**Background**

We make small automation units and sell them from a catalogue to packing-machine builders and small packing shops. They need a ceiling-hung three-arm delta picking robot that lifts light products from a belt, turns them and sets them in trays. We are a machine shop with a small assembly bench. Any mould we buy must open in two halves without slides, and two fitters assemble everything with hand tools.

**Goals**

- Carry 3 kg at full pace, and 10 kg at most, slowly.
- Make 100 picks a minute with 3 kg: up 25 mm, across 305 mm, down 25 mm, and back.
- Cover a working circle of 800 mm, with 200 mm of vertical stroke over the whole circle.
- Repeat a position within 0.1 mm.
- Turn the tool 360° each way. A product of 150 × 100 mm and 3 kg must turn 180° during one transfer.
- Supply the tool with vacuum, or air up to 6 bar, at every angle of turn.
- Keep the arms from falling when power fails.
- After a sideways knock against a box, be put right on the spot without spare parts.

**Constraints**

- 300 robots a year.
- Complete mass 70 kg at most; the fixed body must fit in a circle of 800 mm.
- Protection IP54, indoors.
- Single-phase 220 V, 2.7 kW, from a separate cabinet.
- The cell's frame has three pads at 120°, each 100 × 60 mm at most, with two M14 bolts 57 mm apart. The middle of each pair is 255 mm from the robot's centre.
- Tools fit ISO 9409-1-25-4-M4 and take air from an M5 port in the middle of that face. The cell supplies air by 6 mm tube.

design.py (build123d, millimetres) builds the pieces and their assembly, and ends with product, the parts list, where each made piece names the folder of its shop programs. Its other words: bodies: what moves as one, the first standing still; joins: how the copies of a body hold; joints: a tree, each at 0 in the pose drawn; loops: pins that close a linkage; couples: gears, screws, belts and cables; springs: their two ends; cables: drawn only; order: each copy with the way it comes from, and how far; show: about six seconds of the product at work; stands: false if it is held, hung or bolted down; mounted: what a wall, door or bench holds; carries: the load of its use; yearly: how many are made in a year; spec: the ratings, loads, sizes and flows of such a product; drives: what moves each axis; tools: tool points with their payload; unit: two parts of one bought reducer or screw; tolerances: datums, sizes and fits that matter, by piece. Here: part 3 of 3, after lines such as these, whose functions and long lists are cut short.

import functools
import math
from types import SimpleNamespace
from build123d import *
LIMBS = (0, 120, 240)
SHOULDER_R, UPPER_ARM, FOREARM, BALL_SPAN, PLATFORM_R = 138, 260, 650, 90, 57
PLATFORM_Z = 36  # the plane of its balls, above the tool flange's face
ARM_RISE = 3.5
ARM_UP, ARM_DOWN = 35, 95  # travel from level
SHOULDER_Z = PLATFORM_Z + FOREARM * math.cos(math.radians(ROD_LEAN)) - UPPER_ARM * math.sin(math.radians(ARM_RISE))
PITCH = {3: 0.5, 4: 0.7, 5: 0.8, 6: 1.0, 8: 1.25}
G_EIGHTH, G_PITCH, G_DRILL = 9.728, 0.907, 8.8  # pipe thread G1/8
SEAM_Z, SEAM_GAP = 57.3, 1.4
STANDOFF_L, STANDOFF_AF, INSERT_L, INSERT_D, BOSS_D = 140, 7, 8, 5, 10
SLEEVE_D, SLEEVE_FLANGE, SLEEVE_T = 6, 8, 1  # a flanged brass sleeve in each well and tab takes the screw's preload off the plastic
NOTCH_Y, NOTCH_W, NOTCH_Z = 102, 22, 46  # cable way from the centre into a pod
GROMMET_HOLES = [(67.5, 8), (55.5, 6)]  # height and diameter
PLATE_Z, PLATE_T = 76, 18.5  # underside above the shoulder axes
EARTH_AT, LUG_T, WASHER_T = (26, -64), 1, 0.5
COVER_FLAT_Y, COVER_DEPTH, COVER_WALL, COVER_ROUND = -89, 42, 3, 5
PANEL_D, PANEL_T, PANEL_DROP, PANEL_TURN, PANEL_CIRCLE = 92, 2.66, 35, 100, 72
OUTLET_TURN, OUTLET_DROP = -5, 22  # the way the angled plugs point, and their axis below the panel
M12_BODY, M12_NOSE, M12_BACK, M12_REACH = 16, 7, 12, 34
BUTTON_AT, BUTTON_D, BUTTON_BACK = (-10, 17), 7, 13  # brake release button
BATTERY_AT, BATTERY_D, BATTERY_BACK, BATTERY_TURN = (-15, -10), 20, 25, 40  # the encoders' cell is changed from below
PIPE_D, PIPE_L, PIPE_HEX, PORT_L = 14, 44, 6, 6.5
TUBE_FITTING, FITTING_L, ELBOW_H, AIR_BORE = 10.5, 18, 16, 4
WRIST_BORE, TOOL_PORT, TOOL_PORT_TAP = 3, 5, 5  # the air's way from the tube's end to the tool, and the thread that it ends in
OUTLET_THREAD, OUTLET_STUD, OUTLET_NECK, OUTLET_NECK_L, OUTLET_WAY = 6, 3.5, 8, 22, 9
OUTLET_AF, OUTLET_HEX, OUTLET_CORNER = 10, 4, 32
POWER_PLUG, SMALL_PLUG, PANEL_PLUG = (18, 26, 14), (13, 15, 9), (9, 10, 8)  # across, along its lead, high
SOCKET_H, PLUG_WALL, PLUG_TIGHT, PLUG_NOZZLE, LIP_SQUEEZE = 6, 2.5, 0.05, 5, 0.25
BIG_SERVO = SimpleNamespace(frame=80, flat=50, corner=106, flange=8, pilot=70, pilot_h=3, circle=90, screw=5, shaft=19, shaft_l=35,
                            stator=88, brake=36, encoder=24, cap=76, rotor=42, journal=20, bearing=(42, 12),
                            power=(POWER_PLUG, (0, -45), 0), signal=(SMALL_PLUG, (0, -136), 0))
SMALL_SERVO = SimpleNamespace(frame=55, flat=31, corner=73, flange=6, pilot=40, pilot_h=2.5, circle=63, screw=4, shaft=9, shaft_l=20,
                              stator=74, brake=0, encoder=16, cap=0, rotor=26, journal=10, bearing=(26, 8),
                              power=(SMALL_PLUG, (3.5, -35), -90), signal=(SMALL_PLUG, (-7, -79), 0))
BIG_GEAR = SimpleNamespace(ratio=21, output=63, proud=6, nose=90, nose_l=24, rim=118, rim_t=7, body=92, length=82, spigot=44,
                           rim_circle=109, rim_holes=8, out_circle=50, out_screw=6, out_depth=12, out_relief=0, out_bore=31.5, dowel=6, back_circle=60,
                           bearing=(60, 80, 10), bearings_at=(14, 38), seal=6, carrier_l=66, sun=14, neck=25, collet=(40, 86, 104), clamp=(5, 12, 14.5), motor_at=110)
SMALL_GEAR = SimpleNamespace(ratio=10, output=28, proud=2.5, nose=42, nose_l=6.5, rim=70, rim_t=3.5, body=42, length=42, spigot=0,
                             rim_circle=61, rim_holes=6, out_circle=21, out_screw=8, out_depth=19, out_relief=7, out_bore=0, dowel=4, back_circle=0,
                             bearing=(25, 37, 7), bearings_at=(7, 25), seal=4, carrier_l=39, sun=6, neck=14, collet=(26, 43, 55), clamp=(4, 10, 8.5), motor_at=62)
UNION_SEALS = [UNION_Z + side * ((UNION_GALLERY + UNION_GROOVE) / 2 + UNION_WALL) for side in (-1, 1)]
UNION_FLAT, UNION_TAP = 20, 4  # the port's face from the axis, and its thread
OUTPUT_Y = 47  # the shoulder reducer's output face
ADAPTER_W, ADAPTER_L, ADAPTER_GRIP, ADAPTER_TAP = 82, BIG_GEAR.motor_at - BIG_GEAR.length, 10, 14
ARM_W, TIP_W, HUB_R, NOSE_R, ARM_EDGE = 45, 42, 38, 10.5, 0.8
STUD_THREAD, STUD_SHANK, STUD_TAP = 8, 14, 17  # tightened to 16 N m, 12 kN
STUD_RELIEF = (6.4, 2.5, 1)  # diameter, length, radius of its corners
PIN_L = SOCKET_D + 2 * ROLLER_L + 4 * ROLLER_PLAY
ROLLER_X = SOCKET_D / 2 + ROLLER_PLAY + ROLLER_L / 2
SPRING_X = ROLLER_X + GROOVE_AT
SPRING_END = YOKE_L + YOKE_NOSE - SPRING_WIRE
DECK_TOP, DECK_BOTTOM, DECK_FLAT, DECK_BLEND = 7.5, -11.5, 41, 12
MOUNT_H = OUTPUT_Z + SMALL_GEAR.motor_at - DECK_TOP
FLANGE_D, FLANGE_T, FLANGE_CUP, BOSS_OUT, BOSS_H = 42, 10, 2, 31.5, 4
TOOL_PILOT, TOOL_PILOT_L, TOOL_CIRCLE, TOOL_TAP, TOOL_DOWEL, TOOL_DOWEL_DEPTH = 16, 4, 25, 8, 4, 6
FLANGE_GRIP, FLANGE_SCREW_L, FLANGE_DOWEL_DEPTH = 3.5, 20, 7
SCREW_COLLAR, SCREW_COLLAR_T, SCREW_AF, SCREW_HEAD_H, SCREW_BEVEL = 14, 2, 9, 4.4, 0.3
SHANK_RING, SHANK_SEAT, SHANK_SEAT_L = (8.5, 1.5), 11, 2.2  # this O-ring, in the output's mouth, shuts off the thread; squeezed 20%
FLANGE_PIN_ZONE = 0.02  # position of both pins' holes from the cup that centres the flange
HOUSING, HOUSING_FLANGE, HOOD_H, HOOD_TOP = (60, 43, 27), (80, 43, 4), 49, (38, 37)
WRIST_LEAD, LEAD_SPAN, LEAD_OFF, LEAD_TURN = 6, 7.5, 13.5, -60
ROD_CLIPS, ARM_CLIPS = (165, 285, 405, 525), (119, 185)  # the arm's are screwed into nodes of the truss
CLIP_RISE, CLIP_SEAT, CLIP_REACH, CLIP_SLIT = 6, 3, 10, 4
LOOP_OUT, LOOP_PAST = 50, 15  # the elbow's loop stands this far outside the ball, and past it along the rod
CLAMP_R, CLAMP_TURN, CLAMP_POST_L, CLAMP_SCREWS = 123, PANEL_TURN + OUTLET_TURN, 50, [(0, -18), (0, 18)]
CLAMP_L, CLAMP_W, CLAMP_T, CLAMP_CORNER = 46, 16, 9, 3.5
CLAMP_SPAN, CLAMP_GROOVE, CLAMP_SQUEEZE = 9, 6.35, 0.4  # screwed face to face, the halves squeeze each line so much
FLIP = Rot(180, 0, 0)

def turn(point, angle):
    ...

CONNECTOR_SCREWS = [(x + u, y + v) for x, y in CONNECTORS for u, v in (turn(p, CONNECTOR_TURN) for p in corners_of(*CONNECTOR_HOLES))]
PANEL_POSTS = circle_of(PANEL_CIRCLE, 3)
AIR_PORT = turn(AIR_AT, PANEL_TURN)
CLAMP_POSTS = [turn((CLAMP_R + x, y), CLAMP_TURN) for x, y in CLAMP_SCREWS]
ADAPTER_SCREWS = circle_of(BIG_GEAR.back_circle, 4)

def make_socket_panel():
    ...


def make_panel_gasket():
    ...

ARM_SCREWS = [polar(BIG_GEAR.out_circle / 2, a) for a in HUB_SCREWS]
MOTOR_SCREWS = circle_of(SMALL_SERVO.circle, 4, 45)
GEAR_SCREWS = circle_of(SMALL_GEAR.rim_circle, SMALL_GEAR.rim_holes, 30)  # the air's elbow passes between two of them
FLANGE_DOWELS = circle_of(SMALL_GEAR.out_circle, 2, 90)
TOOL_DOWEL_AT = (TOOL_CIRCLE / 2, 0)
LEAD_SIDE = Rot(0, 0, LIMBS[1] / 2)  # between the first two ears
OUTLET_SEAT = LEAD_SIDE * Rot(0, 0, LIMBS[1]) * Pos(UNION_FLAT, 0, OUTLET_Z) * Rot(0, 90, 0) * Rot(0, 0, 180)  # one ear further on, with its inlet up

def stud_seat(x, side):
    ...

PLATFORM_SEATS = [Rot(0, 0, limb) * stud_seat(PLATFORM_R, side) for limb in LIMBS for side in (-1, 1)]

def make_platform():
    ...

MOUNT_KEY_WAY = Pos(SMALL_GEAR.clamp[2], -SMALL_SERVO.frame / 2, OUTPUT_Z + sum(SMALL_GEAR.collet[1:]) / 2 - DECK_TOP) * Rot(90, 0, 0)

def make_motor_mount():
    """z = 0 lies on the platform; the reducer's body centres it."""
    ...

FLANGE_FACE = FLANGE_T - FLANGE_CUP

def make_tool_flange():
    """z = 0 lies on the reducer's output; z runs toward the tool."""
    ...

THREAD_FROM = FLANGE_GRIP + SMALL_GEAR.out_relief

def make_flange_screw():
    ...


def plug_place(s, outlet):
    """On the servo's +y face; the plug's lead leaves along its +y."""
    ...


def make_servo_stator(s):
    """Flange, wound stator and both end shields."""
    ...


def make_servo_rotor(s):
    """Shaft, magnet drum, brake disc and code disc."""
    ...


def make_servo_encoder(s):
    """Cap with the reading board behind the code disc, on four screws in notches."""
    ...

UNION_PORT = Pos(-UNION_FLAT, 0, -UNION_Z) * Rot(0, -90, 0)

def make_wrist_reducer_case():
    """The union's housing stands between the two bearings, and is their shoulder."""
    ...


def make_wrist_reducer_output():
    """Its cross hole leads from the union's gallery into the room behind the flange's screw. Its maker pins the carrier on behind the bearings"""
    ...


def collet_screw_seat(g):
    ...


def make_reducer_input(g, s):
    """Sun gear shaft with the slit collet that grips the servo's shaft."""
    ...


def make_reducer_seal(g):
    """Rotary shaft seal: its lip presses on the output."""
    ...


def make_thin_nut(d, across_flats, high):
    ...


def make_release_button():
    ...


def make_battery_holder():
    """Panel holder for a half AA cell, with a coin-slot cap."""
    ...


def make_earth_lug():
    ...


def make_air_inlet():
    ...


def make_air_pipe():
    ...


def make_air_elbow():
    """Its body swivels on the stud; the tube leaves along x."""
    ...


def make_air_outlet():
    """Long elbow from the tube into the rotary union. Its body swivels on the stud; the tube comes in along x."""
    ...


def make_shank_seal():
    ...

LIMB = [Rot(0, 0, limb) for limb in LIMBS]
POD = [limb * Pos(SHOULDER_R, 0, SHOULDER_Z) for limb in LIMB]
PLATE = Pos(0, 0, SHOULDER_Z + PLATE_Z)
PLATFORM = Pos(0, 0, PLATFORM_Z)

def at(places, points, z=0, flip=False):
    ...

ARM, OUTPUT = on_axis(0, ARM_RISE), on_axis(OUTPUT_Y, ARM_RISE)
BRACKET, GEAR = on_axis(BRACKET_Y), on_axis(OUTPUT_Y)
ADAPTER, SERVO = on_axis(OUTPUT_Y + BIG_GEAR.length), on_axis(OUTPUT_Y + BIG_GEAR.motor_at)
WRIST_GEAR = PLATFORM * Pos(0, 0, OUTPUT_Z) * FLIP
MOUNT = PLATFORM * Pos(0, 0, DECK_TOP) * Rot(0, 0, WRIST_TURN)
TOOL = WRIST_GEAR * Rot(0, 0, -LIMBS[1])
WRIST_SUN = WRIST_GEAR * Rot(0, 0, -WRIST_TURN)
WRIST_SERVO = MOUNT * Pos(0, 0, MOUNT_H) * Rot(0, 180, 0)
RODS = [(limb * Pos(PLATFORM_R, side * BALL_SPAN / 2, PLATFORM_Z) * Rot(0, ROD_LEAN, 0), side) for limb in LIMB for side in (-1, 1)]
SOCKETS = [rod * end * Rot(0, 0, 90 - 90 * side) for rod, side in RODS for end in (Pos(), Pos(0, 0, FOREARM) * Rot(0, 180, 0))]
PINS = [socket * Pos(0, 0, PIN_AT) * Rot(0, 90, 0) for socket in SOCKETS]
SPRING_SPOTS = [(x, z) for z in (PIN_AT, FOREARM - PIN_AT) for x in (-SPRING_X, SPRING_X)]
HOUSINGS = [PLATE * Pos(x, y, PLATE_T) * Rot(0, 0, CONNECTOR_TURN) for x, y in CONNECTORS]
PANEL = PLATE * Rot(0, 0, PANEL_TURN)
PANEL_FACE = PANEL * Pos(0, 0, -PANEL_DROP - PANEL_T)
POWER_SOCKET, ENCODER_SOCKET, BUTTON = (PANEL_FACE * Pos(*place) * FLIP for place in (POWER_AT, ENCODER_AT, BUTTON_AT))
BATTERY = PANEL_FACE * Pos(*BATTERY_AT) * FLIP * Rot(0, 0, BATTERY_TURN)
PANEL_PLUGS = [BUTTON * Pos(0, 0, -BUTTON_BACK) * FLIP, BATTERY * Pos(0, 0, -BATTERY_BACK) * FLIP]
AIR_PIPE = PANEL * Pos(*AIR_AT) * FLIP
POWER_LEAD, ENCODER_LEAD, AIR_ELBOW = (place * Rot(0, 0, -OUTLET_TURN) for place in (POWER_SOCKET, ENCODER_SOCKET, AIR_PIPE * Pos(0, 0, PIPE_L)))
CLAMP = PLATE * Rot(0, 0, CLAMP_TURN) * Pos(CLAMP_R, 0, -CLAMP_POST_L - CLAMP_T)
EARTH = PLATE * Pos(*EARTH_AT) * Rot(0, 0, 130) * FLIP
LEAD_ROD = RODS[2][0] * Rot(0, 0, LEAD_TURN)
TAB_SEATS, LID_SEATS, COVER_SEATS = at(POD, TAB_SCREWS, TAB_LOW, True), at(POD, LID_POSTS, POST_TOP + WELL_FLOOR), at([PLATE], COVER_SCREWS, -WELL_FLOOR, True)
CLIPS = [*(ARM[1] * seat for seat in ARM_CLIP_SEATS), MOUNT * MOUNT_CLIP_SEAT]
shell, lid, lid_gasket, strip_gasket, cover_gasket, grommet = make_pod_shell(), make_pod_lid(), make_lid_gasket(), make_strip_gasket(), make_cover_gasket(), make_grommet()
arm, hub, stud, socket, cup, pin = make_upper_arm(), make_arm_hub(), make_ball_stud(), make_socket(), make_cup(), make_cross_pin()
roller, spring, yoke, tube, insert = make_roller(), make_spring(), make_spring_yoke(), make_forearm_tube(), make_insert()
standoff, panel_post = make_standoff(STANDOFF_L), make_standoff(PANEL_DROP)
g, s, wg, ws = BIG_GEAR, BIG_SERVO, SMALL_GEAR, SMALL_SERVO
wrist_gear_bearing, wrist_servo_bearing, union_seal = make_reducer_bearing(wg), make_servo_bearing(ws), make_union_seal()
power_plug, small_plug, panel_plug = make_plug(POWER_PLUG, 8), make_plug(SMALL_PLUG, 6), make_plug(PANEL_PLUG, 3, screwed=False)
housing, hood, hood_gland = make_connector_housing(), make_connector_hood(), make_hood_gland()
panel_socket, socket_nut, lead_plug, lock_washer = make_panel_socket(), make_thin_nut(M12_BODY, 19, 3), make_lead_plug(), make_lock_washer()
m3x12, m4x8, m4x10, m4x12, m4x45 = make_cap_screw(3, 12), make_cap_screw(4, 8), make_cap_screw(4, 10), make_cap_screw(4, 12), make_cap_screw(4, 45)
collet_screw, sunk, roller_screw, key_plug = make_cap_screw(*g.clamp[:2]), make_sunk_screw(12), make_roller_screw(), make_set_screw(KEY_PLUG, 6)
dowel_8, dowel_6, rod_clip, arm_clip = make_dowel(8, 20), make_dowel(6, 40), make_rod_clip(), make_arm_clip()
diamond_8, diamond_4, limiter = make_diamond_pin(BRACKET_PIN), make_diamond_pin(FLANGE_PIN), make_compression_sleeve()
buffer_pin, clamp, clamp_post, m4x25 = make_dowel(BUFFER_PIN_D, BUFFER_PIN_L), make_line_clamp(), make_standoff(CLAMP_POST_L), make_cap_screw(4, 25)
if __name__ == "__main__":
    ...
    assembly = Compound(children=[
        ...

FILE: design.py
        *[PLATE * limb * Pos(0, 0, -SEAM_GAP) * cover_gasket for limb in LIMB],  # Cover gasket
        *[p * Pos(0, 0, SLEEVE_T) * m4x12 for p in COVER_SEATS],  # Cover screw
        PLATE * Pos(0, 0, COVER_WALL - COVER_DEPTH) * make_panel_gasket(),  # Panel gasket-1
        *[p * panel_post for p in at([PANEL], PANEL_POSTS, 0, True)],  # Panel post
        PANEL_FACE * make_socket_panel(),  # Socket panel-1
        *[p * m4x10 for p in at([PANEL_FACE], PANEL_POSTS, 0, True)],  # Panel screw
        POWER_LEAD * panel_socket,  # Power socket-1
        ENCODER_LEAD * panel_socket,  # Encoder socket-1
        *[p * socket_nut for p in (POWER_SOCKET, ENCODER_SOCKET)],  # Socket nut
        POWER_LEAD * lead_plug,  # Power lead plug-1
        ENCODER_LEAD * lead_plug,  # Encoder lead plug-1
        BUTTON * make_release_button(),  # Release button-1
        BUTTON * make_thin_nut(BUTTON_D, 10, 2),  # Button nut-1
        BATTERY * make_battery_holder(),  # Battery holder-1
        BATTERY * Pos(0, 0, -PANEL_T) * FLIP * make_thin_nut(BATTERY_D, 24, 4),  # Holder nut-1
        *[p * panel_plug for p in PANEL_PLUGS],  # Panel plug
        PLATE * Pos(*AIR_PORT, PLATE_T) * make_air_inlet(),  # Air inlet-1
        AIR_PIPE * make_air_pipe(),  # Air pipe-1
        AIR_ELBOW * make_air_elbow(),  # Air elbow-1
        *[p * clamp_post for p in at([PLATE], CLAMP_POSTS, 0, True)],  # Clamp post
        *[CLAMP * half * clamp for half in (FLIP, Pos())],  # Line clamp
        *[p * m4x25 for p in at([CLAMP], CLAMP_SCREWS, -CLAMP_T, True)],  # Clamp screw
        EARTH * make_earth_lug(),  # Earth lug-1
        *[EARTH * Pos(0, 0, z) * lock_washer for z in (-WASHER_T, LUG_T)],  # Lock washer
        EARTH * Pos(0, 0, LUG_T + WASHER_T) * m4x10,  # Earth screw-1
        HOUSINGS[0] * housing,  # Connector housing-1
        HOUSINGS[1] * housing,  # Signal housing-1
        *[p * m4x10 for p in at([PLATE], CONNECTOR_SCREWS, PLATE_T + HOUSING_FLANGE[2])],  # Connector screw
        HOUSINGS[0] * Pos(0, 0, HOUSING[2]) * hood,  # Connector hood-1
        HOUSINGS[1] * Pos(0, 0, HOUSING[2]) * hood,  # Signal hood-1
        *[p * Pos(0, 0, HOUSING[2] + HOOD_H) * hood_gland for p in HOUSINGS],  # Hood gland
        *[p * Rot(-90, 0, 0) * stud_seat(UPPER_ARM, side) * stud for p in ARM for side in (-1, 1)],  # Ball stud
        *[PLATFORM * seat * stud for seat in PLATFORM_SEATS],  # Ball stud
        *[rod * tube for rod, _ in RODS],  # Forearm tube
        *[p * socket for p in SOCKETS],  # Socket
        *[p * Rot(-90, 0, 0) * cup for p in SOCKETS],  # Cup
        *[p * pin for p in PINS],  # Cross pin
        *[p * end * Pos(0, 0, ROLLER_X) * roller for p in PINS for end in (FLIP, Pos())],  # Roller
        *[p * end * Pos(0, 0, PIN_L / 2) * roller_screw for p in PINS for end in (FLIP, Pos())],  # Roller screw
        *[p * Pos(0, 0, side * SPRING_X) * Rot(0, 0, 180) * yoke for p in PINS for side in (-1, 1)],  # Spring yoke
        *[rod * Pos(x, SPRING_END, z) * Rot(-90, 0, 0) * spring for rod, _ in RODS[::2] for x, z in SPRING_SPOTS],  # Spring
        *[LEAD_ROD * Pos(0, 0, FOREARM - z) * rod_clip for z in ROD_CLIPS],  # Rod clip
        *[p * arm_clip for p in CLIPS[:-1]],  # Arm clip
        *[p * Pos(0, 0, CLIP_SEAT) * m4x8 for p in CLIPS],  # Clip screw
        PLATFORM * make_platform(),  # Platform-1
        WRIST_GEAR * make_wrist_reducer_case(),  # Wrist reducer case-1
        TOOL * make_wrist_reducer_output(),  # Wrist reducer output-1
        WRIST_SUN * make_reducer_input(wg, ws),  # Wrist reducer input-1
        WRIST_SUN * collet_screw_seat(wg) * m4x10,  # Wrist collet screw-1
        *[WRIST_GEAR * Pos(0, 0, -z) * wrist_gear_bearing for z in wg.bearings_at],  # Wrist output bearing
        WRIST_GEAR * Pos(0, 0, -wg.proud) * make_reducer_seal(wg),  # Wrist output seal-1
        *[WRIST_GEAR * Pos(0, 0, -z) * union_seal for z in UNION_SEALS],  # Rotary union seal
        *[p * sunk for p in at([PLATFORM], GEAR_SCREWS, DECK_BOTTOM - wg.rim_t, True)],  # Wrist reducer screw
        MOUNT * make_motor_mount(),  # Motor mount-1
        MOUNT * MOUNT_KEY_WAY * key_plug,  # Key plug-4
        WRIST_SERVO * make_servo_stator(ws),  # Wrist servo stator-1
        WRIST_SERVO * make_servo_rotor(ws),  # Wrist servo rotor-1
        *[WRIST_SERVO * Pos(0, 0, z) * wrist_servo_bearing for z in (-2, 2 + ws.bearing[1] - ws.stator)],  # Wrist servo bearing
        WRIST_SERVO * make_servo_encoder(ws),  # Wrist servo encoder-1
        *[p * m4x45 for p in at([MOUNT], MOTOR_SCREWS, MOUNT_H + ws.flange)],  # Wrist servo screw
        WRIST_SERVO * plug_place(ws, ws.power) * small_plug,  # Wrist power plug-1
        WRIST_SERVO * plug_place(ws, ws.signal) * small_plug,  # Encoder plug-4
        CLIPS[-1] * arm_clip,  # Servo clip-1
        PLATFORM * OUTLET_SEAT * make_air_outlet(),  # Air outlet-1
        TOOL * make_tool_flange(),  # Tool flange-1
        *[p * Rot(0, 0, 90) * diamond_4 for p in at([TOOL], FLANGE_DOWELS, 0, True)],  # Flange dowel
        TOOL * Pos(0, 0, FLANGE_GRIP) * make_flange_screw(),  # Flange screw-1
        TOOL * Pos(0, 0, -SHANK_SEAT_L / 2) * make_shank_seal(),  # Shank seal-1
    ])


# ---------------------------------------------------------------- The product

def some(name, *numbers):
    return [f"{name}-{k}" for k in numbers]


def every(name, count):
    return some(name, *range(1, count + 1))


def share(name, k, each=1):
    """The k-th set of a piece that comes so many to a set."""
    return some(name, *range(k * each + 1, (k + 1) * each + 1))


def spot(place, x=0, y=0, z=0):
    return [round(v, 3) for v in (place * Pos(x, y, z)).position]


def way(place, x=0, y=0, z=0):
    return [round(v, 6) for v in ((place * Pos(x, y, z)).position - place.position).normalized()]


def made(folder, material, finish, **more):
    return {"folder": folder, "material": material, "finish": finish, **more}


def bought(name, finish, material, grams, threads=()):
    return {"bought": name, "finish": finish, "material": material, "grams": grams, **({"threads": list(threads)} if threads else {})}


def standard(name, finish="blackened steel"):
    return {"bought": name, "finish": finish}


def thread(male, d, start, end, points=((0, 0),), pitch=None):
    return [{"male": male, "d": d, "pitch": pitch or PITCH[d], "from": [x, y, start], "to": [x, y, end]} for x, y in points]


def pipe_thread(male, start, end):
    return thread(male, G_EIGHTH, start, end, pitch=G_PITCH)


def collet_thread(g):
    d, length, _ = g.clamp
    return [{"male": False, "d": d, "pitch": PITCH[d], "from": spot(collet_screw_seat(g), z=0.5 - d), "to": spot(collet_screw_seat(g), z=-length - 1)}]


REDUCER = "planetary reducer size 90, two stages, 21:1, flange output, 160 N m, IP65"
SERVO_750 = "AC servo motor 80 mm, 200 V 750 W, 2.39 N m (7.16 peak), 3000 rpm (6000 at most), 24 V brake, absolute encoder, IP65"
WRIST_REDUCER = "planetary reducer size 42, built to drawing, 10:1, flange output, 14 N m (22 peak), IP65, with a rotary air union for vacuum to 6 bar"
SERVO_400 = "AC servo motor 55 mm, 200 V 400 W, 0.64 N m (1.9 peak), 6000 rpm, absolute encoder, IP65"
POWER_CONNECTOR = "rectangular connector size 6B, frame with two modules of 8 poles 400 V 16 A and earth, coded, bulkhead housing with lever and hood, IP65"
SIGNAL_CONNECTOR = "rectangular connector size 6B, crimp insert of 24 poles 250 V 10 A and earth, coded, bulkhead housing with lever and hood, IP65"
SOCKET_THREADS = thread(True, M12_BODY, -PANEL_T, M12_NOSE, pitch=1.5) + thread(False, 12, M12_NOSE, M12_NOSE - 9, pitch=1)
PLUG_THREAD = thread(True, 12, M12_NOSE, -1, pitch=1)
BLACK, GREY, ORANGE, SILVER, ANODISED = "#232428 paint", "#d3d9dc plastic", "#f7931a plastic", "aluminium", "#232428 anodised"

PIECES = {
    "Base plate": made("base_plate", "mild steel S235", "#2c2e32 paint"),
    "Drive bracket": made("drive_bracket", "cast iron", BLACK),
    "Motor adapter": made("motor_adapter", "aluminium 6061-T6", SILVER),
    "Arm hub": made("arm_hub", "aluminium 7075-T6", ANODISED),
    "Shoulder ring": made("shoulder_ring", "aluminium 6061-T6", ANODISED),
    "Upper arm": made("upper_arm", "aluminium 7075-T6", ANODISED, threads=[
        *thread(False, STUD_THREAD, TIP_W / 2, TIP_W / 2 - STUD_TAP, [(UPPER_ARM, 0)]), *thread(False, STUD_THREAD, -TIP_W / 2, STUD_TAP - TIP_W / 2, [(UPPER_ARM, 0)])]),
    "Pod shell": made("pod_shell", "ABS", GREY),
    "Pod lid": made("pod_lid", "ABS", ORANGE),
    "Centre cover": made("centre_cover", "ABS", GREY),
    "Socket panel": made("socket_panel", "aluminium 5052-H32", SILVER),
    "Line clamp": made("line_clamp", "acetal (POM)", "black plastic"),
    "Panel gasket": made("panel_gasket", "foam", "black rubber"),
    "Lid gasket": made("lid_gasket", "foam", "light grey rubber"),
    "Strip gasket": made("strip_gasket", "foam", "black rubber"),
    "Cover gasket": made("cover_gasket", "foam", "black rubber"),
    "Ring gasket": made("ring_gasket", "foam", "black rubber"),
    "Grommet": made("grommet", "foam", "black rubber"),
    "Ball stud": made("ball_stud", "stainless steel 420", "stainless steel", threads=thread(True, STUD_THREAD, -STUD_RELIEF[1], -STUD_SHANK)),
    "Socket": made("socket", "aluminium 6061-T6", ANODISED),
    "Cup": made("cup", "acetal (POM)", "black plastic"),
    "Cross pin": made("cross_pin", "stainless steel 303", "stainless steel"),
    "Roller": made("roller", "acetal (POM)", "#f1e0c4 plastic"),
    "Spring": made("spring", "stainless spring steel 301", "stainless steel"),
    "Spring yoke": made("spring_yoke", "stainless spring steel 301", "stainless steel"),
    "Platform": made("platform", "aluminium 6061-T6", SILVER, threads=[
        {"male": False, "d": STUD_THREAD, "pitch": PITCH[STUD_THREAD], "from": spot(seat), "to": spot(seat, z=-STUD_TAP)} for seat in PLATFORM_SEATS]),
    "Motor mount": made("motor_mount", "aluminium 6061-T6", SILVER),
    "Tool flange": made("tool_flange", "stainless steel 303", "stainless steel"),
    "Flange screw": made("flange_screw", "stainless steel 420", "stainless steel", threads=[
        *thread(True, SMALL_GEAR.out_screw, -THREAD_FROM, -FLANGE_SCREW_L), *thread(False, TOOL_PORT, SCREW_HEAD_H, SCREW_HEAD_H - TOOL_PORT_TAP)]),
    "Forearm tube": bought("roll-wrapped carbon fibre tube 16 x 13, cut to 573", "#2a2b2d plastic", "carbon fibre", 61),
    "Stop buffer": bought("polyurethane buffer 32 x 16 x 14 with a fixing slot, 60 Shore D", "#b4502a rubber", "TPU", 8),
    "Reducer case": bought(REDUCER, "steel", "steel", 1950, thread(False, 5, -BIG_GEAR.length, ADAPTER_GRIP + 2 - BIG_GEAR.length, ADAPTER_SCREWS)),
    "Reducer output": bought(REDUCER, "steel", "steel", 1500, thread(False, 6, 0, -BIG_GEAR.out_depth, ARM_SCREWS)),
    "Reducer input": bought(REDUCER, "steel", "steel", 190, collet_thread(BIG_GEAR)),
    "Output bearing": bought(REDUCER, "steel", "steel", 140),
    "Output seal": bought(REDUCER, "black rubber", "rubber NBR", 20),
    "Servo stator": bought(SERVO_750, BLACK, "aluminium", 1500),
    "Servo rotor": bought(SERVO_750, "steel", "steel", 800),
    "Servo bearing": bought(SERVO_750, "steel", "steel", 70),
    "Servo brake": bought(SERVO_750, BLACK, "steel", 650),
    "Servo encoder": bought(SERVO_750, "black plastic", "PBT-GF30", 90),
    "Wrist reducer case": bought(WRIST_REDUCER, "stainless steel", "steel", 210, [
        {"male": False, "d": OUTLET_THREAD, "pitch": PITCH[OUTLET_THREAD], "from": spot(UNION_PORT), "to": spot(UNION_PORT, z=-UNION_TAP)}]),
    "Wrist reducer output": bought(WRIST_REDUCER, "steel", "steel", 145, thread(False, SMALL_GEAR.out_screw, -SMALL_GEAR.out_relief, -SMALL_GEAR.out_depth)),
    "Wrist reducer input": bought(WRIST_REDUCER, "steel", "steel", 36, collet_thread(SMALL_GEAR)),
    "Wrist output bearing": bought(WRIST_REDUCER, "steel", "steel", 22),
    "Wrist output seal": bought(WRIST_REDUCER, "black rubber", "rubber NBR", 3),
    "Rotary union seal": bought(WRIST_REDUCER, "black rubber", "rubber FKM", 0.7),
    "Wrist servo stator": bought(SERVO_400, BLACK, "aluminium", 620),
    "Wrist servo rotor": bought(SERVO_400, "steel", "steel", 220),
    "Wrist servo bearing": bought(SERVO_400, "steel", "steel", 19),
    "Wrist servo encoder": bought(SERVO_400, BLACK, "PBT-GF30", 40),
    "Power plug": bought("servo power plug, screwed, coded, 4 + 2 poles, 250 V 15 A, IP67", "black plastic", "PBT-GF30", 12),
    "Wrist power plug": bought("servo power plug, screwed, coded, 4 poles, 250 V 8 A, IP67", "black plastic", "PBT-GF30", 6),
    "Encoder plug": bought("servo encoder plug, screwed, coded, 7 poles, IP67", "black plastic", "PBT-GF30", 6),
    **{f"{name} housing": bought(kind, "#8d9195 paint", "aluminium", 150) for name, kind in (("Connector", POWER_CONNECTOR), ("Signal", SIGNAL_CONNECTOR))},
    **{f"{name} hood": bought(kind, "#8d9195 paint", "aluminium", 150, thread(False, 32, HOOD_H, HOOD_H - 10, pitch=1.5))
       for name, kind in (("Connector", POWER_CONNECTOR), ("Signal", SIGNAL_CONNECTOR))},
    "Hood gland": bought("cable gland M32 x 1.5, nickel-plated brass", "chrome", "brass", 95, thread(True, 32, 0, -8, pitch=1.5)),
    "Power socket": bought("M12 panel socket with wires and two flats, S-coded, 3 poles and earth, 630 V 12 A, shell earthed, IP67", "chrome", "brass", 22, SOCKET_THREADS),
    "Encoder socket": bought("M12 panel socket with wires and two flats, A-coded, 8 poles, 30 V 2 A, shielded, IP67", "chrome", "brass", 20, SOCKET_THREADS),
    "Socket nut": bought("panel nut M16 x 1.5", "chrome", "brass", 3, thread(False, M12_BODY, 0, 3, pitch=1.5)),
    "Power lead plug": bought("M12 angled plug, S-coded, 3 poles and earth, 630 V 12 A, IP67", "black plastic", "PA6", 14, PLUG_THREAD),
    "Encoder lead plug": bought("M12 angled plug, A-coded, 8 poles, 30 V 2 A, shielded, IP67", "black plastic", "PA6", 14, PLUG_THREAD),
    "Release button": bought("sealed push button 24 V 0.1 A, M7 x 0.75, with a keyed socket", "black plastic", "PA6", 4, thread(True, BUTTON_D, -PANEL_T, 3, pitch=0.75)),
    "Button nut": bought("panel nut M7 x 0.75", "chrome", "brass", 1, thread(False, BUTTON_D, 0, 2, pitch=0.75)),
    "Battery holder": bought("panel battery holder M20 x 1 with a keyed socket, a half AA lithium primary cell 3.6 V and protection diode", "black plastic", "PA6", 22,
                             thread(True, BATTERY_D, 0, -10, pitch=1)),
    "Holder nut": bought("panel nut M20 x 1, polyamide", "black plastic", "PA6", 1, thread(False, BATTERY_D, 0, 4, pitch=1)),
    "Panel plug": bought("crimp plug, latched, keyed, 2 poles, 50 V 3 A", "white plastic", "PA6", 0.7),
    "Earth lug": bought("ring terminal M4, 2.5 mm2", "zinc steel", "copper", 2),
    "Lock washer": bought("serrated lock washer DIN 6798 A M4", "zinc steel", "spring steel", 0.2),
    "Air inlet": bought("push-in fitting G1/8 for 6 mm tube, with its seal", "chrome", "brass", 11, pipe_thread(True, 0, -PORT_L)),
    "Air pipe": bought("pipe extension G1/8 x 44, male and female, with its seal", "chrome", "brass", 50, pipe_thread(True, 0, -PORT_L) + pipe_thread(False, PIPE_L, PIPE_L - PORT_L - 2)),
    "Air elbow": bought("push-in swivel elbow G1/8 for 6 mm tube, with its seal", "black plastic", "PBT-GF30", 9, pipe_thread(True, 0, -PORT_L)),
    "Air outlet": bought("long push-in swivel elbow M6 for 6 mm tube, nickel-plated brass, with its seal", "chrome", "brass", 25, thread(True, OUTLET_THREAD, 0, -OUTLET_STUD)),
    "Rod clip": bought("clip for a 16 mm tube with three 6 mm snap-in cable eyes", "black plastic", "PA6", 2),
    **{name: bought("screw-on clip with three 6 mm snap-in cable eyes", "black plastic", "PA6", 1.5) for name in ("Arm clip", "Servo clip")},
    "Insert": standard("INSERT M4x8", "brass"),
    "Compression sleeve": bought("flanged compression limiter for M4, knurled, 6 x 3, flange 8 x 1", "brass", "brass", 0.6),
    **{name: bought(f"hexagon standoff M4 x {length}, male and female", "zinc steel", "steel", grams, thread(True, 4, 0, -INSERT_L) + thread(False, 4, length, length - 10))
       for name, length, grams in (("Standoff", STANDOFF_L, 46), ("Panel post", PANEL_DROP, 11), ("Clamp post", CLAMP_POST_L, 16))},
    "Roller screw": bought("flanged button head screw ISO 7380-2 M3x8, A2, with a locking patch", "stainless steel", "stainless steel", 0.7, thread(True, 3, 0, -8)),
    "Bracket dowel": standard("ISO2338 8x20", "steel"),
    "Buffer pin": standard("ISO2338 4x20", "steel"),
    "Arm dowel": standard("ISO2338 6x40", "steel"),
    "Bracket diamond pin": bought("diamond locating pin, head 8, shank 10 p6, 20 long, hardened and ground", "steel", "steel", 8),
    "Flange dowel": bought("diamond locating pin, head 4, shank 4 p6, 10 long, hardened and ground", "steel", "steel", 0.8),
    "Bracket screw": standard("ISO4762 M8x20"),
    "Collet screw": standard("ISO4762 M5x12"),
    "Wrist collet screw": standard("ISO4762 M4x10"),
    "Reducer screw": standard("ISO4762 M5x16"),
    "Adapter screw": standard("ISO4762 M5x20"),
    "Servo screw": standard("ISO4762 M5x20"),
    "Arm screw": standard("ISO4762 M6x45"),
    "Ring screw": standard("ISO4762 M3x12"),
    "Key plug": standard("ISO4026 M6x6"),
    **{name: standard("ISO4762 M4x12 with a nylon locking patch", "stainless steel") for name in ("Shell screw", "Lid screw", "Tab screw", "Cover screw")},
    **{name: standard("ISO4762 M4x10", "stainless steel") for name in ("Panel screw", "Connector screw")},
    "Earth screw": standard("ISO4762 M4x10", "zinc steel"),
    "Clamp screw": standard("ISO4762 M4x25", "stainless steel"),
    "Clip screw": standard("ISO4762 M4x8"),
    "Wrist reducer screw": standard("ISO10642 M3x12", "stainless steel"),
    "Wrist servo screw": standard("ISO4762 M4x45"),
    "Shank seal": {**standard("ORING {}x{}".format(*SHANK_RING), "black rubber"), "material": "rubber NBR"},
}

ROD_NAMES = [f"rod {k + 1}{side}" for k in range(3) for side in "ab"]
WRIST_GEAR_PARTS = ["Wrist reducer case-1", "Wrist reducer output-1", "Wrist reducer input-1", *every("Wrist output bearing", 2), "Wrist output seal-1", *every("Rotary union seal", 2)]
WRIST_SERVO_PARTS = ["Wrist servo stator-1", "Wrist servo rotor-1", *every("Wrist servo bearing", 2), "Wrist servo encoder-1"]
SLEEVES = every("Compression sleeve", len(TAB_SEATS + LID_SEATS + COVER_SEATS))
TAB_SLEEVES, LID_SLEEVES, COVER_SLEEVES = SLEEVES[:len(TAB_SEATS)], SLEEVES[len(TAB_SEATS):-len(COVER_SEATS)], SLEEVES[-len(COVER_SEATS):]
# Rollers and yokes turn freely on their cross pins, and each spring hangs between both rods of its pair; they are listed with one rod
BODIES = {
    "base": ["Base plate-1"],
    **{f"arm {k + 1}": [*(f"{name}-{k + 1}" for name in ("Upper arm", "Arm hub", "Arm dowel", "Reducer output")), *share("Arm screw", k, 7), *share("Ball stud", k, 2),
                        *(every("Arm clip", 2) + every("Clip screw", 2) if k == 1 else [])] for k in range(3)},
    **{f"rotor {k + 1}": [f"Servo rotor-{k + 1}", f"Reducer input-{k + 1}", f"Collet screw-{k + 1}"] for k in range(3)},
    **{name: [f"Forearm tube-{k + 1}", *share("Socket", k, 2), *share("Cup", k, 2), *share("Cross pin", k, 2), *share("Roller", k, 4), *share("Roller screw", k, 4),
              *share("Spring yoke", k, 4), *([] if k % 2 else share("Spring", k // 2, 4)), *(every("Rod clip", len(ROD_CLIPS)) if k == 2 else [])] for k, name in enumerate(ROD_NAMES)},
    "platform": ["Platform-1", *share("Ball stud", 1, 6), "Wrist reducer case-1", *every("Wrist output bearing", 2), "Wrist output seal-1", *every("Wrist reducer screw", 6),
                 "Motor mount-1", "Key plug-4", "Wrist servo stator-1", *every("Wrist servo bearing", 2), "Wrist servo encoder-1", *every("Wrist servo screw", 4),
                 "Wrist power plug-1", "Encoder plug-4", "Servo clip-1", "Clip screw-3", "Air outlet-1", *every("Rotary union seal", 2)],
    "wrist rotor": ["Wrist servo rotor-1", "Wrist reducer input-1", "Wrist collet screw-1"],
    "tool": ["Tool flange-1", "Wrist reducer output-1", *every("Flange dowel", 2), "Flange screw-1", "Shank seal-1"],
}

# Ball studs, key plugs, the clamp's posts, and the screws of brackets, drives, arms, clamp, clips and flange are set with medium thread locker, which has no join of its own
JOINS = [
    # round dowels are m6 in H7 holes, and are drawn size on size
    *([f"Bracket {pin}-{k}", f"Drive bracket-{k}", "press"] for k in (1, 2, 3) for pin in ("dowel", "diamond pin")),
    *([f"Buffer pin-{k + 1}", f"Drive bracket-{k // 2 + 1}", "press"] for k in range(6)),
    *([f"Stop buffer-{k}", f"Buffer pin-{k}", "press"] for k in range(1, 7)),
    *([f"Arm dowel-{k}", f"Arm hub-{k}", "press"] for k in (1, 2, 3)),
    *([f"Reducer input-{k}", f"Servo rotor-{k}", "clamp"] for k in (1, 2, 3)),
    # servo plugs are pushed on over a seal and held by their own two screws, and the panel's plugs by a latch
    ["Panel plug-1", "Release button-1", "press"],
    ["Panel plug-2", "Battery holder-1", "press"],
    *([f"Power plug-{k}", f"Servo stator-{k}", "press"] for k in (1, 2, 3)),
    *([f"Encoder plug-{k}", f"Servo encoder-{k}", "press"] for k in (1, 2, 3)),
    *([f"Ring gasket-{k}", f"Drive bracket-{k}", "glue"] for k in (1, 2, 3)),
    *([f"Lid gasket-{k}", f"Pod shell-{k}", "glue"] for k in (1, 2, 3)),
    *([f"Strip gasket-{k}", "Base plate-1", "glue"] for k in (1, 2, 3)),
    *([f"Cover gasket-{k}", "Centre cover-1", "glue"] for k in (1, 2, 3)),
    ["Panel gasket-1", "Centre cover-1", "glue"],
    # the inserts are knurled and melted in with a hot tip
    *([f"Insert-{k + 1}", f"Pod shell-{k // 6 + 1}", "press"] for k in range(18)),
    # each standoff's stud is degreased and locked in its insert with solvent-free two-part epoxy, which ABS bears. Without any preload it holds
    # 1.5 N m or more, and is proved to 1.2 once cured; the patch of a shell or lid screw drags with 0.9 at most as the screw is undone
    *([f"Standoff-{k}", f"Insert-{k}", "glue"] for k in range(1, 19)),
    # the sleeves hold in their holes by a knurl, and are drawn size on size
    *([copy, f"Pod lid-{k + 1}", "press"] for k in range(3) for copy in TAB_SLEEVES[2 * k:2 * k + 2] + LID_SLEEVES[4 * k:4 * k + 4]),
    *([copy, "Centre cover-1", "press"] for copy in COVER_SLEEVES),
    *([f"Socket-{k + 1}", f"Forearm tube-{k // 2 + 1}", "glue"] for k in range(12)),
    *([f"{name}-{k}", f"Socket-{k}", "press"] for k in range(1, 13) for name in ("Cup", "Cross pin")),
    *([f"Spring yoke-{k}", f"Roller-{k}", "linked"] for k in range(1, 25)),
    *([clip, "Forearm tube-3", "clamp"] for clip in every("Rod clip", len(ROD_CLIPS))),
    ["Wrist reducer input-1", "Wrist servo rotor-1", "clamp"],
    ["Wrist power plug-1", "Wrist servo stator-1", "press"],
    ["Encoder plug-4", "Wrist servo encoder-1", "press"],
    *([dowel, "Tool flange-1", "press"] for dowel in every("Flange dowel", 2)),
]

JOINTS = [
    # each range is one arm's own travel; the controller also keeps the platform in its working circle, beyond which rods and arms can meet
    *({"name": f"shoulder {k + 1}", "type": "hinge", "on": "base", "moves": f"arm {k + 1}", "at": spot(pod, y=OUTPUT_Y), "axis": way(pod, y=1),
       "range": [ARM_RISE - ARM_UP, ARM_RISE + ARM_DOWN]} for k, pod in enumerate(POD)),
    *({"name": f"motor {k + 1}", "type": "hinge", "on": "base", "moves": f"rotor {k + 1}", "at": spot(servo), "axis": way(servo, z=-1)} for k, servo in enumerate(SERVO)),
    # the cups are open to one side: the springs hold them on their balls, and keep each rod from spinning about its length
    *({"name": f"elbow {name[-2:]}", "type": "ball", "on": f"arm {k // 2 + 1}", "moves": name, "at": spot(rod, z=FOREARM), "axis": way(rod, y=side)}
      for k, (name, (rod, side)) in enumerate(zip(ROD_NAMES, RODS))),
    {"name": "wrist 1a", "type": "ball", "on": ROD_NAMES[0], "moves": "platform", "at": spot(RODS[0][0]), "axis": way(RODS[0][0], y=-1)},
    {"name": "rotation", "type": "hinge", "on": "platform", "moves": "tool", "at": spot(WRIST_GEAR), "axis": [0, 0, 1], "range": [-360, 360]},
    {"name": "wrist motor", "type": "hinge", "on": "platform", "moves": "wrist rotor", "at": spot(WRIST_SERVO), "axis": [0, 0, 1]},
]


def put(copies, place, travel, x=0, y=0, z=0):
    return {"put": copies, "from": way(place, x, y, z), "travel": travel}


def drive_steps(k):
    """Reducer, adapter and servo go together on the bench, then into their bracket."""
    n, gear = k + 1, GEAR[k]
    reducer = [f"Reducer case-{n}", f"Reducer output-{n}", f"Reducer input-{n}", *share("Output bearing", k, 2), f"Output seal-{n}"]
    servo = [f"Servo stator-{n}", f"Servo rotor-{n}", *share("Servo bearing", k, 2), f"Servo brake-{n}", f"Servo encoder-{n}"]
    return [
        {"group": f"bracket {n}", "steps": [{"put": [f"Drive bracket-{n}"]}, put([f"Bracket dowel-{n}", f"Bracket diamond pin-{n}"], gear, 20, y=1),
                                            put(share("Buffer pin", k, 2), gear, 25, z=1), put(share("Stop buffer", k, 2), gear, 20, z=1)]},
        put([f"@bracket {n}"], gear, 30, y=-1),
        put(share("Bracket screw", k, 6), gear, 40, y=1),
        {"group": f"drive {n}", "steps": [{"put": reducer}, put([f"Collet screw-{n}"], gear, 25, y=1),
                                          put([f"Motor adapter-{n}"], gear, 40, z=-1), put(share("Adapter screw", k, 4), gear, 45, z=-1),
                                          put(servo, gear, 50, z=-1), put(share("Servo screw", k, 4), gear, 160, z=-1), put([f"Key plug-{n}"], gear, 12, y=1)]},
        put([f"@drive {n}"], gear, 70, z=-1),
        put(share("Reducer screw", k, 8), gear, 40, z=-1),
        put([f"Power plug-{n}", f"Encoder plug-{n}"], gear, 15, y=1),
        {"group": f"hub {n}", "steps": [{"put": [f"Arm hub-{n}"]}, put([f"Arm dowel-{n}"], gear, 45, z=1)]},
        put([f"@hub {n}"], gear, 25, z=1),
        put([f"Shoulder ring-{n}"], gear, 30, z=1),
        put(share("Ring screw", k, 4), gear, 18, z=1),
        put([f"Ring gasket-{n}"], gear, 30, z=1),
    ]

def clip_steps(clip, k):
    return [put([clip], CLIPS[k], 12, z=1), put([f"Clip screw-{k + 1}"], CLIPS[k], 14, z=1)]


def arm_steps(k):
    n, gear = k + 1, GEAR[k]
    clips = [*clip_steps("Arm clip-1", 0), *clip_steps("Arm clip-2", 1)] if k == 1 else []
    return [
        {"group": f"arm {n}", "steps": [{"put": [f"Upper arm-{n}"]}, put([f"Ball stud-{2 * k + 1}"], gear, 20, z=1), put([f"Ball stud-{2 * k + 2}"], gear, 20, z=-1), *clips]},
        put([f"@arm {n}"], gear, 15, z=1),
        put(share("Arm screw", k, 7), gear, 80, z=1),
    ]


def pod_steps(k):
    """The lid is slid under the lug and screwed to the plate from below; the shell then rises straight onto its gasket, between the lid's guides."""
    n, pod = k + 1, POD[k]
    return [
        {"group": f"shell {n}", "steps": [{"put": [f"Pod shell-{n}"]}, put(share("Insert", k, 6), pod, 170, z=1), put(share("Standoff", k, 6), pod, 170, z=1),
                                          put([f"Lid gasket-{n}"], pod, 30, z=1), put([f"Grommet-{n}"], pod, 40, z=1)]},
        put([f"Strip gasket-{n}"], pod, 10, y=1),
        {"group": f"lid {n}", "steps": [{"put": [f"Pod lid-{n}"]}, put(LID_SLEEVES[4 * k:4 * n], pod, 20, z=1), put(TAB_SLEEVES[2 * k:2 * n], pod, 30, z=-1)]},
        {"put": [f"@lid {n}"], "path": [[56 * v for v in way(pod, y=1)], [0, 0, 50]]},
        put(share("Tab screw", k, 2), pod, 20, z=-1),
        put([f"@shell {n}"], pod, 170, z=-1),
        put(share("Shell screw", k, 2), pod, 30, z=1),
        put(share("Lid screw", k, 4), pod, 30, z=1),
    ]


def rod_steps(k):
    rod, side = RODS[k]
    ends = [put([f"Socket-{2 * k + 1 + end}"], rod, 30, z=2 * end - 1) for end in (0, 1)]
    small = [put([f"Cup-{2 * k + 1}", f"Cup-{2 * k + 2}"], rod, 15, y=-side), put(share("Cross pin", k, 2), rod, 40, x=1)]
    for j in (2 * k, 2 * k + 1):
        small += [put([f"{name}-{2 * j + 1 + end}"], PINS[j], 12, z=2 * end - 1) for name in ("Roller", "Roller screw") for end in (0, 1)]
    small += [{"put": share("Spring yoke", k, 4), "in_place": "opened"}]
    clips = [put(every("Rod clip", len(ROD_CLIPS)), rod, FOREARM, z=1)] if k == 2 else []  # they also snap on from the side
    return [{"group": ROD_NAMES[k], "steps": [{"put": [f"Forearm tube-{k + 1}"]}, *clips, *ends, *small]}, put([f"@{ROD_NAMES[k]}"], rod, 20, y=side)]


PLATFORM_STEPS = [
    {"put": ["Platform-1"]},
    *(put([f"Ball stud-{7 + k}"], rod, 16, y=side) for k, (rod, side) in enumerate(RODS)),
    put(WRIST_GEAR_PARTS, PLATFORM, 55, z=-1),
    put(every("Wrist reducer screw", 6), PLATFORM, 25, z=-1),
    put(["Wrist collet screw-1"], MOUNT, 20, y=-1),
    put(["Motor mount-1"], PLATFORM, 35, z=1),
    put(WRIST_SERVO_PARTS, PLATFORM, 30, z=1),
    put(every("Wrist servo screw", 4), PLATFORM, 130, z=1),
    put(["Key plug-4"], MOUNT, 12, y=-1),
    put(["Wrist power plug-1", "Encoder plug-4"], MOUNT, 15, y=1),
    *clip_steps("Servo clip-1", 2),
    put(["Air outlet-1"], PLATFORM * OUTLET_SEAT, 30, z=1),
    put(["Shank seal-1"], PLATFORM, 6, z=-1),
    {"group": "flange", "steps": [{"put": ["Tool flange-1"]}, put(every("Flange dowel", 2), PLATFORM, 14, z=1)]},
    put(["@flange"], PLATFORM, 12, z=-1),
    put(["Flange screw-1"], PLATFORM, 35, z=-1),
]

PANEL_STEPS = [
    {"put": ["Socket panel-1"]},
    put(["Power socket-1", "Encoder socket-1", "Release button-1"], PLATE, 25, z=1),
    put([*every("Socket nut", 2), "Button nut-1"], PLATE, 12, z=-1),
    put(["Battery holder-1"], PLATE, 40, z=-1),
    put(["Holder nut-1"], PLATE, 45, z=1),
    put(every("Panel plug", 2), PLATE, 10, z=1),
]

ORDER = [
    {"put": ["Base plate-1"]},
    *(step for k in range(3) for step in drive_steps(k)),
    put(["Air inlet-1"], PLATE, 15, z=1),
    *(put([f"{name} housing-1", f"{name} hood-1"], PLATE, 20, z=1) for name in ("Connector", "Signal")),
    put(every("Connector screw", 8), PLATE, 16, z=1),
    put(every("Hood gland", 2), PLATE, 20, z=1),
    *(put([copy], PLATE, 25, z=-1) for copy in ("Lock washer-1", "Earth lug-1", "Lock washer-2", "Earth screw-1")),
    put(every("Panel post", 3), PLATE, 15, z=-1),
    {"group": "panel", "steps": PANEL_STEPS},
    put(["@panel"], PLATE, 50, z=-1),
    put(every("Panel screw", 3), PLATE, 20, z=-1),
    put(["Air pipe-1"], PLATE, 60, z=-1),
    *(step for k in range(3) for step in pod_steps(k)),
    {"group": "centre", "steps": [{"put": ["Centre cover-1"]}, put(COVER_SLEEVES, PLATE, 50, z=-1),
                                  put(every("Cover gasket", 3), PLATE, 10, z=1), put(["Panel gasket-1"], PLATE, 50, z=1)]},
    put(["@centre"], PLATE, 170, z=-1),
    put(every("Cover screw", 3), PLATE, 55, z=-1),
    put(["Power lead plug-1", "Encoder lead plug-1", "Air elbow-1"], PLATE, 15, z=-1),
    *(step for k in range(3) for step in arm_steps(k)),
    put(every("Clamp post", 2), PLATE, 15, z=-1),
    {"group": "clamp", "steps": [{"put": ["Line clamp-1"]}, put(["Line clamp-2"], PLATE, 15, z=-1)]},
    put(["@clamp"], PLATE, 30, z=-1),
    put(every("Clamp screw", 2), PLATE, 30, z=-1),
    *rod_steps(0),
    {"group": "platform", "steps": PLATFORM_STEPS},
    put(["@platform"], LIMB[0], 20, y=1),
    *(step for k in range(1, 6) for step in rod_steps(k)),
    *(put([f"Spring-{4 * k + j + 1}"], RODS[2 * k][0], 12, x=x) for k in range(3) for j, (x, _) in enumerate(SPRING_SPOTS)),
]


def knot(body, place, point, heading):
    return [body, spot(place, *point), way(place, *heading)]


def pole(connector, x, y):
    """Down from a connector's insert, through the plate."""
    return [knot("base", HOUSINGS[connector], (x, y, z), (0, 0, -1)) for z in (HOUSING[2] - 18, -PLATE_T + 4)]


def into_plug(body, place, s, connector):
    outlet = (s.power, s.signal)[connector]
    across, along, high = outlet[0]
    return knot(body, place * plug_place(s, outlet), (0, along - across / 2 + PLUG_NOZZLE, high / 2), (0, -1, 0))


def pod_lead(k, connector, start, *middle):
    """Power and brake (connector 0) or encoder (connector 1): across the centre cover, through the grommet, over the reducer."""
    (z, d), pod = GROMMET_HOLES[connector], POD[k]
    inside = [knot("base", pod, (-28, 135, 53), (0.2, 1, 0)), knot("base", pod, (-20, 215, 51), (0.1, 1, 0))] if connector else []
    return {"d": d, "finish": ("orange rubber", "grey rubber")[connector], "through": [
        *pole(connector, *start), *(knot("base", PLATE, point, heading) for point, heading in middle),
        knot("base", pod, (-92, NOTCH_Y, z), (1, 0, 0)), knot("base", pod, (-60, NOTCH_Y, z), (1, 0, 0)), *inside,
        into_plug("base", SERVO[k], BIG_SERVO, connector)]}


def bay_lead(d, colour, connector, start, end, *middle):
    """From a connector's insert to something under the plate."""
    return {"d": d, "finish": f"{colour} rubber", "through": [*pole(connector, *start), *(knot("base", PLATE, point, heading) for point, heading in middle), end]}


def into_socket(place):
    return knot("base", place, (0, 0, -PANEL_T - M12_BACK), (0, 0, 1))


def into_panel_plug(place):
    across, along, high = PANEL_PLUG
    return knot("base", place, (0, along - across / 2 + PLUG_NOZZLE, high / 2), (0, -1, 0))


def in_clip(body, place, eye):
    return knot(body, place, (0, -CLIP_REACH - eye * LEAD_SPAN, CLIP_RISE), (1, 0, 0))


def beside_servo(angle, r, z, rise):
    return knot("platform", PLATFORM * Rot(0, 0, angle), (r, 0, z), (0, 1, rise))


def flexing_line(n, colour, start, bight, *end):
    """Power (n = -1), encoder (0) or air (1), along the second arm and its far rod. Each free loop passes near its joint's axis, outside all that moves,
    and is longer than its clips ever stand apart; all three lines unplug at both ends, and lift out of clamp and clips. They lie still from their plugs
    to the clamp on the base, and from the clip on the motor mount on. The shoulder's loop bows away from the arm, with 35 mm or more to spare.
    The elbow's is 340 mm from clip to clip, so that its own stiffness carries it round the outside of the ball joint."""
    return {"d": WRIST_LEAD, "finish": f"{colour} rubber", "through": [
        start,
        *(knot("base", CLAMP, (side * CLAMP_W / 2, -n * CLAMP_SPAN, 0), (1, 0, 0)) for side in (-1, 1)),
        knot("arm 2", ARM[1], (48 + 6 * n, 33 - 5 * n, 106 + 9 * n), (1, 0.6, -0.1)),
        *(in_clip("arm 2", place, n + 1) for place in CLIPS[:-1]),
        knot(ROD_NAMES[2], RODS[2][0], (LOOP_OUT, -n * LEAD_SPAN, FOREARM + LOOP_PAST), (1, -0.3, -1)),
        *(knot(ROD_NAMES[2], LEAD_ROD, (LEAD_OFF, -n * LEAD_SPAN, FOREARM - z), (0, 0, -1)) for z in ROD_CLIPS),
        knot("platform", PLATFORM * LEAD_SIDE, (*bight, 14), (-0.45, -0.55, -1)),
        *end]}


def wrist_lead(connector, place, *round_the_servo):
    """It comes in low between two sockets, rises through the clip on the motor mount, and winds round the servo to its plug."""
    n = connector - 1
    return flexing_line(n, "black", knot("base", place, (M12_REACH, 0, OUTLET_DROP), (1, 0, 0)), (140 + 10 * n, 14 - 18 * n),
                        knot("platform", PLATFORM * LEAD_SIDE, (88, 4 - n * LEAD_SPAN, -2), (-1, -0.15, 0.1)), in_clip("platform", CLIPS[-1], -n),
                        *(beside_servo(*point) for point in round_the_servo), into_plug("platform", WRIST_SERVO, SMALL_SERVO, connector))


def air_line():
    """It comes in under the leads, rises through the clip's third eye, and arches round the servo, down into the outlet."""
    return flexing_line(1, "blue", knot("base", AIR_ELBOW, (FITTING_L, 0, ELBOW_H), (1, 0, 0)), (115, 2),
                        knot("platform", PLATFORM * LEAD_SIDE, (88, 1, -8), (-1, 0.5, -0.3)), in_clip("platform", CLIPS[-1], 2),
                        beside_servo(98, 35, 53.5, 0.65), beside_servo(137, 36, 58, -0.1),
                        knot("platform", PLATFORM * OUTLET_SEAT, (FITTING_L, 0, OUTLET_CORNER), (-1, 0, 0)))


# Supply: the cabinet (220 V single phase, 2.7 kW) holds a 16 A breaker, the mains filter, the controller, four servo drives, the fused 24 V supply
# and the two-channel stop circuit, which takes the torque off all drives and drops the brakes. Its cables end at the two hoods.
#   Power connector, 16 poles: drives 1 to 3, 200 V three-phase, 4.1 A each (12.3 A peak) -> 9 poles -> 8 mm lead, 4 x 0.75 + 2 x 0.5 mm2 -> Power plug-1 to 3
#       brake outputs 1 to 3, 24 V 0.4 A each, and their common return -> 4 poles -> the two thin cores of the same leads
#       drive 4, 200 V three-phase, 2.4 A (7.2 A peak) -> 3 poles -> Power socket-1, Power lead plug-1 -> 6 mm flexing lead, 4 x 0.5 mm2 -> Wrist power plug-1
#       protective earth -> each motor's fourth core, and 2.5 mm2 -> Earth lug-1, between toothed washers on the plate's bare spot face
#   Signal connector, 18 of 24 poles: encoder inputs 1 to 3, 5 V 0.15 A each and a serial pair -> 6 mm shielded leads -> Encoder plug-1 to 3
#       encoder input 4, the same -> Encoder socket-1, Encoder lead plug-1 -> 6 mm flexing lead -> Encoder plug-4
#       brake release input, 24 V 10 mA -> 3 mm pair -> Panel plug-1 on Release button-1
#   Battery holder-1, 3.6 V 0.2 mA -> Panel plug-2 -> 3 mm pair -> two crimped splices under the signal insert -> the battery cores of the four encoder leads
#   Tool air or vacuum, 6 bar at most: Air inlet-1 -> through the plate -> Air pipe-1, Air elbow-1 -> polyurethane tube 6 x 4 -> Air outlet-1
#       -> the gallery in Wrist reducer case-1 -> the cross hole in Wrist reducer output-1 -> through Flange screw-1 -> its M5 port, which turns with the tool
CABLES = [
    pod_lead(0, 0, (-18, -7), ((-9, -45, -17), (0.2, 1, -1)), ((5, 40, -10), (0, 1, 0))),
    pod_lead(1, 0, (-18, 4), ((-43, -43, -30), (-1, 0.1, -0.3)), ((-84, -34, -20), (-0.8, 0.4, 0.4))),
    pod_lead(2, 0, (17, 0), ((27, -30, -24), (0.8, -0.3, -0.5)), ((64, -52, -21), (0.5, -0.7, 0.5))),
    pod_lead(0, 1, (19, 12), ((-18, 38, -21), (0.5, 0.7, -0.4)), ((12, 81, -23), (0.7, 0.8, 0.1))),
    pod_lead(1, 1, (-19, 1), ((-63, -17, -21), (-0.8, -0.5, -0.4)), ((-82, -24, -25), (-1, -0.2, 0.1))),
    pod_lead(2, 1, (18, -3), ((-8, 4, -22), (0.9, -0.2, -0.8)), ((44, -7, -27), (0.6, -0.4, -0.2))),
    bay_lead(3, "black", 0, (-10, -11), into_socket(POWER_SOCKET), ((-20, -10, -7), (-0.3, 0.9, 0.2))),
    bay_lead(3, "grey", 1, (20, -9), into_socket(ENCODER_SOCKET)),
    bay_lead(3.6, "green", 0, (17, 13), knot("base", EARTH, (15, 0, 2.6), (-1, 0, 0)), ((5, -25, -10), (0.2, -1, -0.4))),
    bay_lead(3, "blue", 1, (-19, -7), into_panel_plug(PANEL_PLUGS[0])),
    bay_lead(3, "red", 1, (3, 13), into_panel_plug(PANEL_PLUGS[1])),
    wrist_lead(0, POWER_LEAD, (98, 36, 61, 0.5), (175, 40, 65, 0.2)),
    wrist_lead(1, ENCODER_LEAD, (105, 36, 72, 0.4), (146, 38, 74, -0.1), (208, 35, 80, 0.8)),
    air_line(),
]


def reach(x, y, drop):
    angles = {}
    for k, limb in enumerate(LIMBS):
        u, v = turn((x, y), -limb)
        out, down = u + PLATFORM_R - SHOULDER_R, SHOULDER_Z - PLATFORM_Z + drop
        span = math.hypot(out, down)
        bend = math.acos((UPPER_ARM**2 + span**2 + v**2 - FOREARM**2) / (2 * UPPER_ARM * span))
        angles[f"shoulder {k + 1}"] = round(math.degrees(math.atan2(down, out) - bend) + ARM_RISE, 2)
    return angles


SHOW = [{"move": {**reach(*place), "rotation": angle}, "seconds": seconds} for place, angle, seconds in [
    ((-60, -280, 80), 0, 0.6), ((-60, -280, 190), 0, 0.35), ((-60, -280, 80), 0, 0.35), ((60, 280, 80), 180, 0.8), ((60, 280, 190), 180, 0.35), ((60, 280, 80), 180, 0.35),
    ((400, 0, 60), -180, 0.7), ((400, 0, 150), -180, 0.35), ((400, 0, 60), -180, 0.35), ((-260, 60, 80), 90, 0.8), ((-260, 60, 190), 90, 0.35), ((0, 0, 0), 0, 0.7)]]

product = {
    "name": "Delta picking robot, 800 mm, 3 kg",
    "yearly": 300,
    "pieces": PIECES,
    "bodies": BODIES,
    "joins": JOINS,
    "joints": JOINTS,
    "loops": [{"between": [name, "platform"], "type": "ball", "at": spot(rod), "axis": way(rod, z=1)} for name, (rod, _) in zip(ROD_NAMES[1:], RODS[1:])],
    "couples": [
        *({"follows": f"motor {k}", "drive": f"shoulder {k}", "ratio": BIG_GEAR.ratio, "between": [f"Reducer input-{k}", f"Reducer output-{k}"], "unit": True} for k in (1, 2, 3)),
        {"follows": "wrist motor", "drive": "rotation", "ratio": SMALL_GEAR.ratio, "between": ["Wrist reducer input-1", "Wrist reducer output-1"], "unit": True}],
    "springs": [{"copy": f"Spring-{4 * k + j + 1}", "from": [ROD_NAMES[2 * k], spot(RODS[2 * k][0], x, SPRING_END, z)],
                 "to": [ROD_NAMES[2 * k + 1], spot(RODS[2 * k + 1][0], x, -SPRING_END, z)]} for k in range(3) for j, (x, z) in enumerate(SPRING_SPOTS)],
    # the motor's torque times the ratio, less 6% lost in the reducer. The closed pod sheds some 75 W through bracket and plate, enough for 120 picks
    # a minute with 3 kg but not for rated torque at rated speed without a pause: each drive's thermal model and the encoder's sensor slow the cycle
    "drives": [
        *({"joint": f"shoulder {k}", "by": [f"Servo stator-{k}", f"Servo rotor-{k}"], "rated": 47, "peak": 141, "speed": 1700, "brake": True} for k in (1, 2, 3)),
        {"joint": "rotation", "by": ["Wrist servo stator-1", "Wrist servo rotor-1"], "rated": 6, "peak": 18, "speed": 1800, "brake": False}],
    "tools": [{"on": "Tool flange-1", "at": spot(TOOL, z=FLANGE_FACE + BOSS_H), "payload_kg": 3}],
    "carries": [{"on": ["Tool flange-1"], "newtons": 98}],  # 10 kg at most
    "tolerances": {"Tool flange": {"general": "ISO 2768-mK", "datums": [[SMALL_GEAR.out_circle / 2, 0, 0], [SMALL_GEAR.output / 2, 0, -FLANGE_CUP / 2]],
                                   "features": [{"at": [0, 0, -FLANGE_CUP / 2], "d": SMALL_GEAR.output, "size": "H7"},  # 0.04 to 0.06 of play on the reducer's output
                                                {"at": [0, 0, FLANGE_FACE + BOSS_H - TOOL_PILOT_L / 2], "d": TOOL_PILOT, "size": "H7"},
                                                {"at": [*TOOL_DOWEL_AT, FLANGE_FACE + BOSS_H - TOOL_DOWEL_DEPTH / 2], "d": TOOL_DOWEL, "size": "H7"},
                                                *({"at": [x, y, FLANGE_DOWEL_DEPTH / 2], "d": SMALL_GEAR.dowel, "size": "H7", "position": FLANGE_PIN_ZONE} for x, y in FLANGE_DOWELS)]}},
    "cables": CABLES,
    "order": ORDER,
    "show": SHOW,
    "stands": False,
    "mounted": ["Base plate-1"],
    "spec": {"grams": 62000, "volts": 220, "watts": 2700, "ip": 54, "mates": [["Tool flange-1", "PCD 25"], ["Flange screw-1", f"M{TOOL_PORT}"]],
             "flows": [{"of": "air", "bar": 6, "in": spot(PLATFORM * OUTLET_SEAT, FITTING_L - 2, 0, OUTLET_CORNER), "out": spot(TOOL, z=FLANGE_GRIP + SCREW_HEAD_H - 2), "bore": WRIST_BORE}]},
}
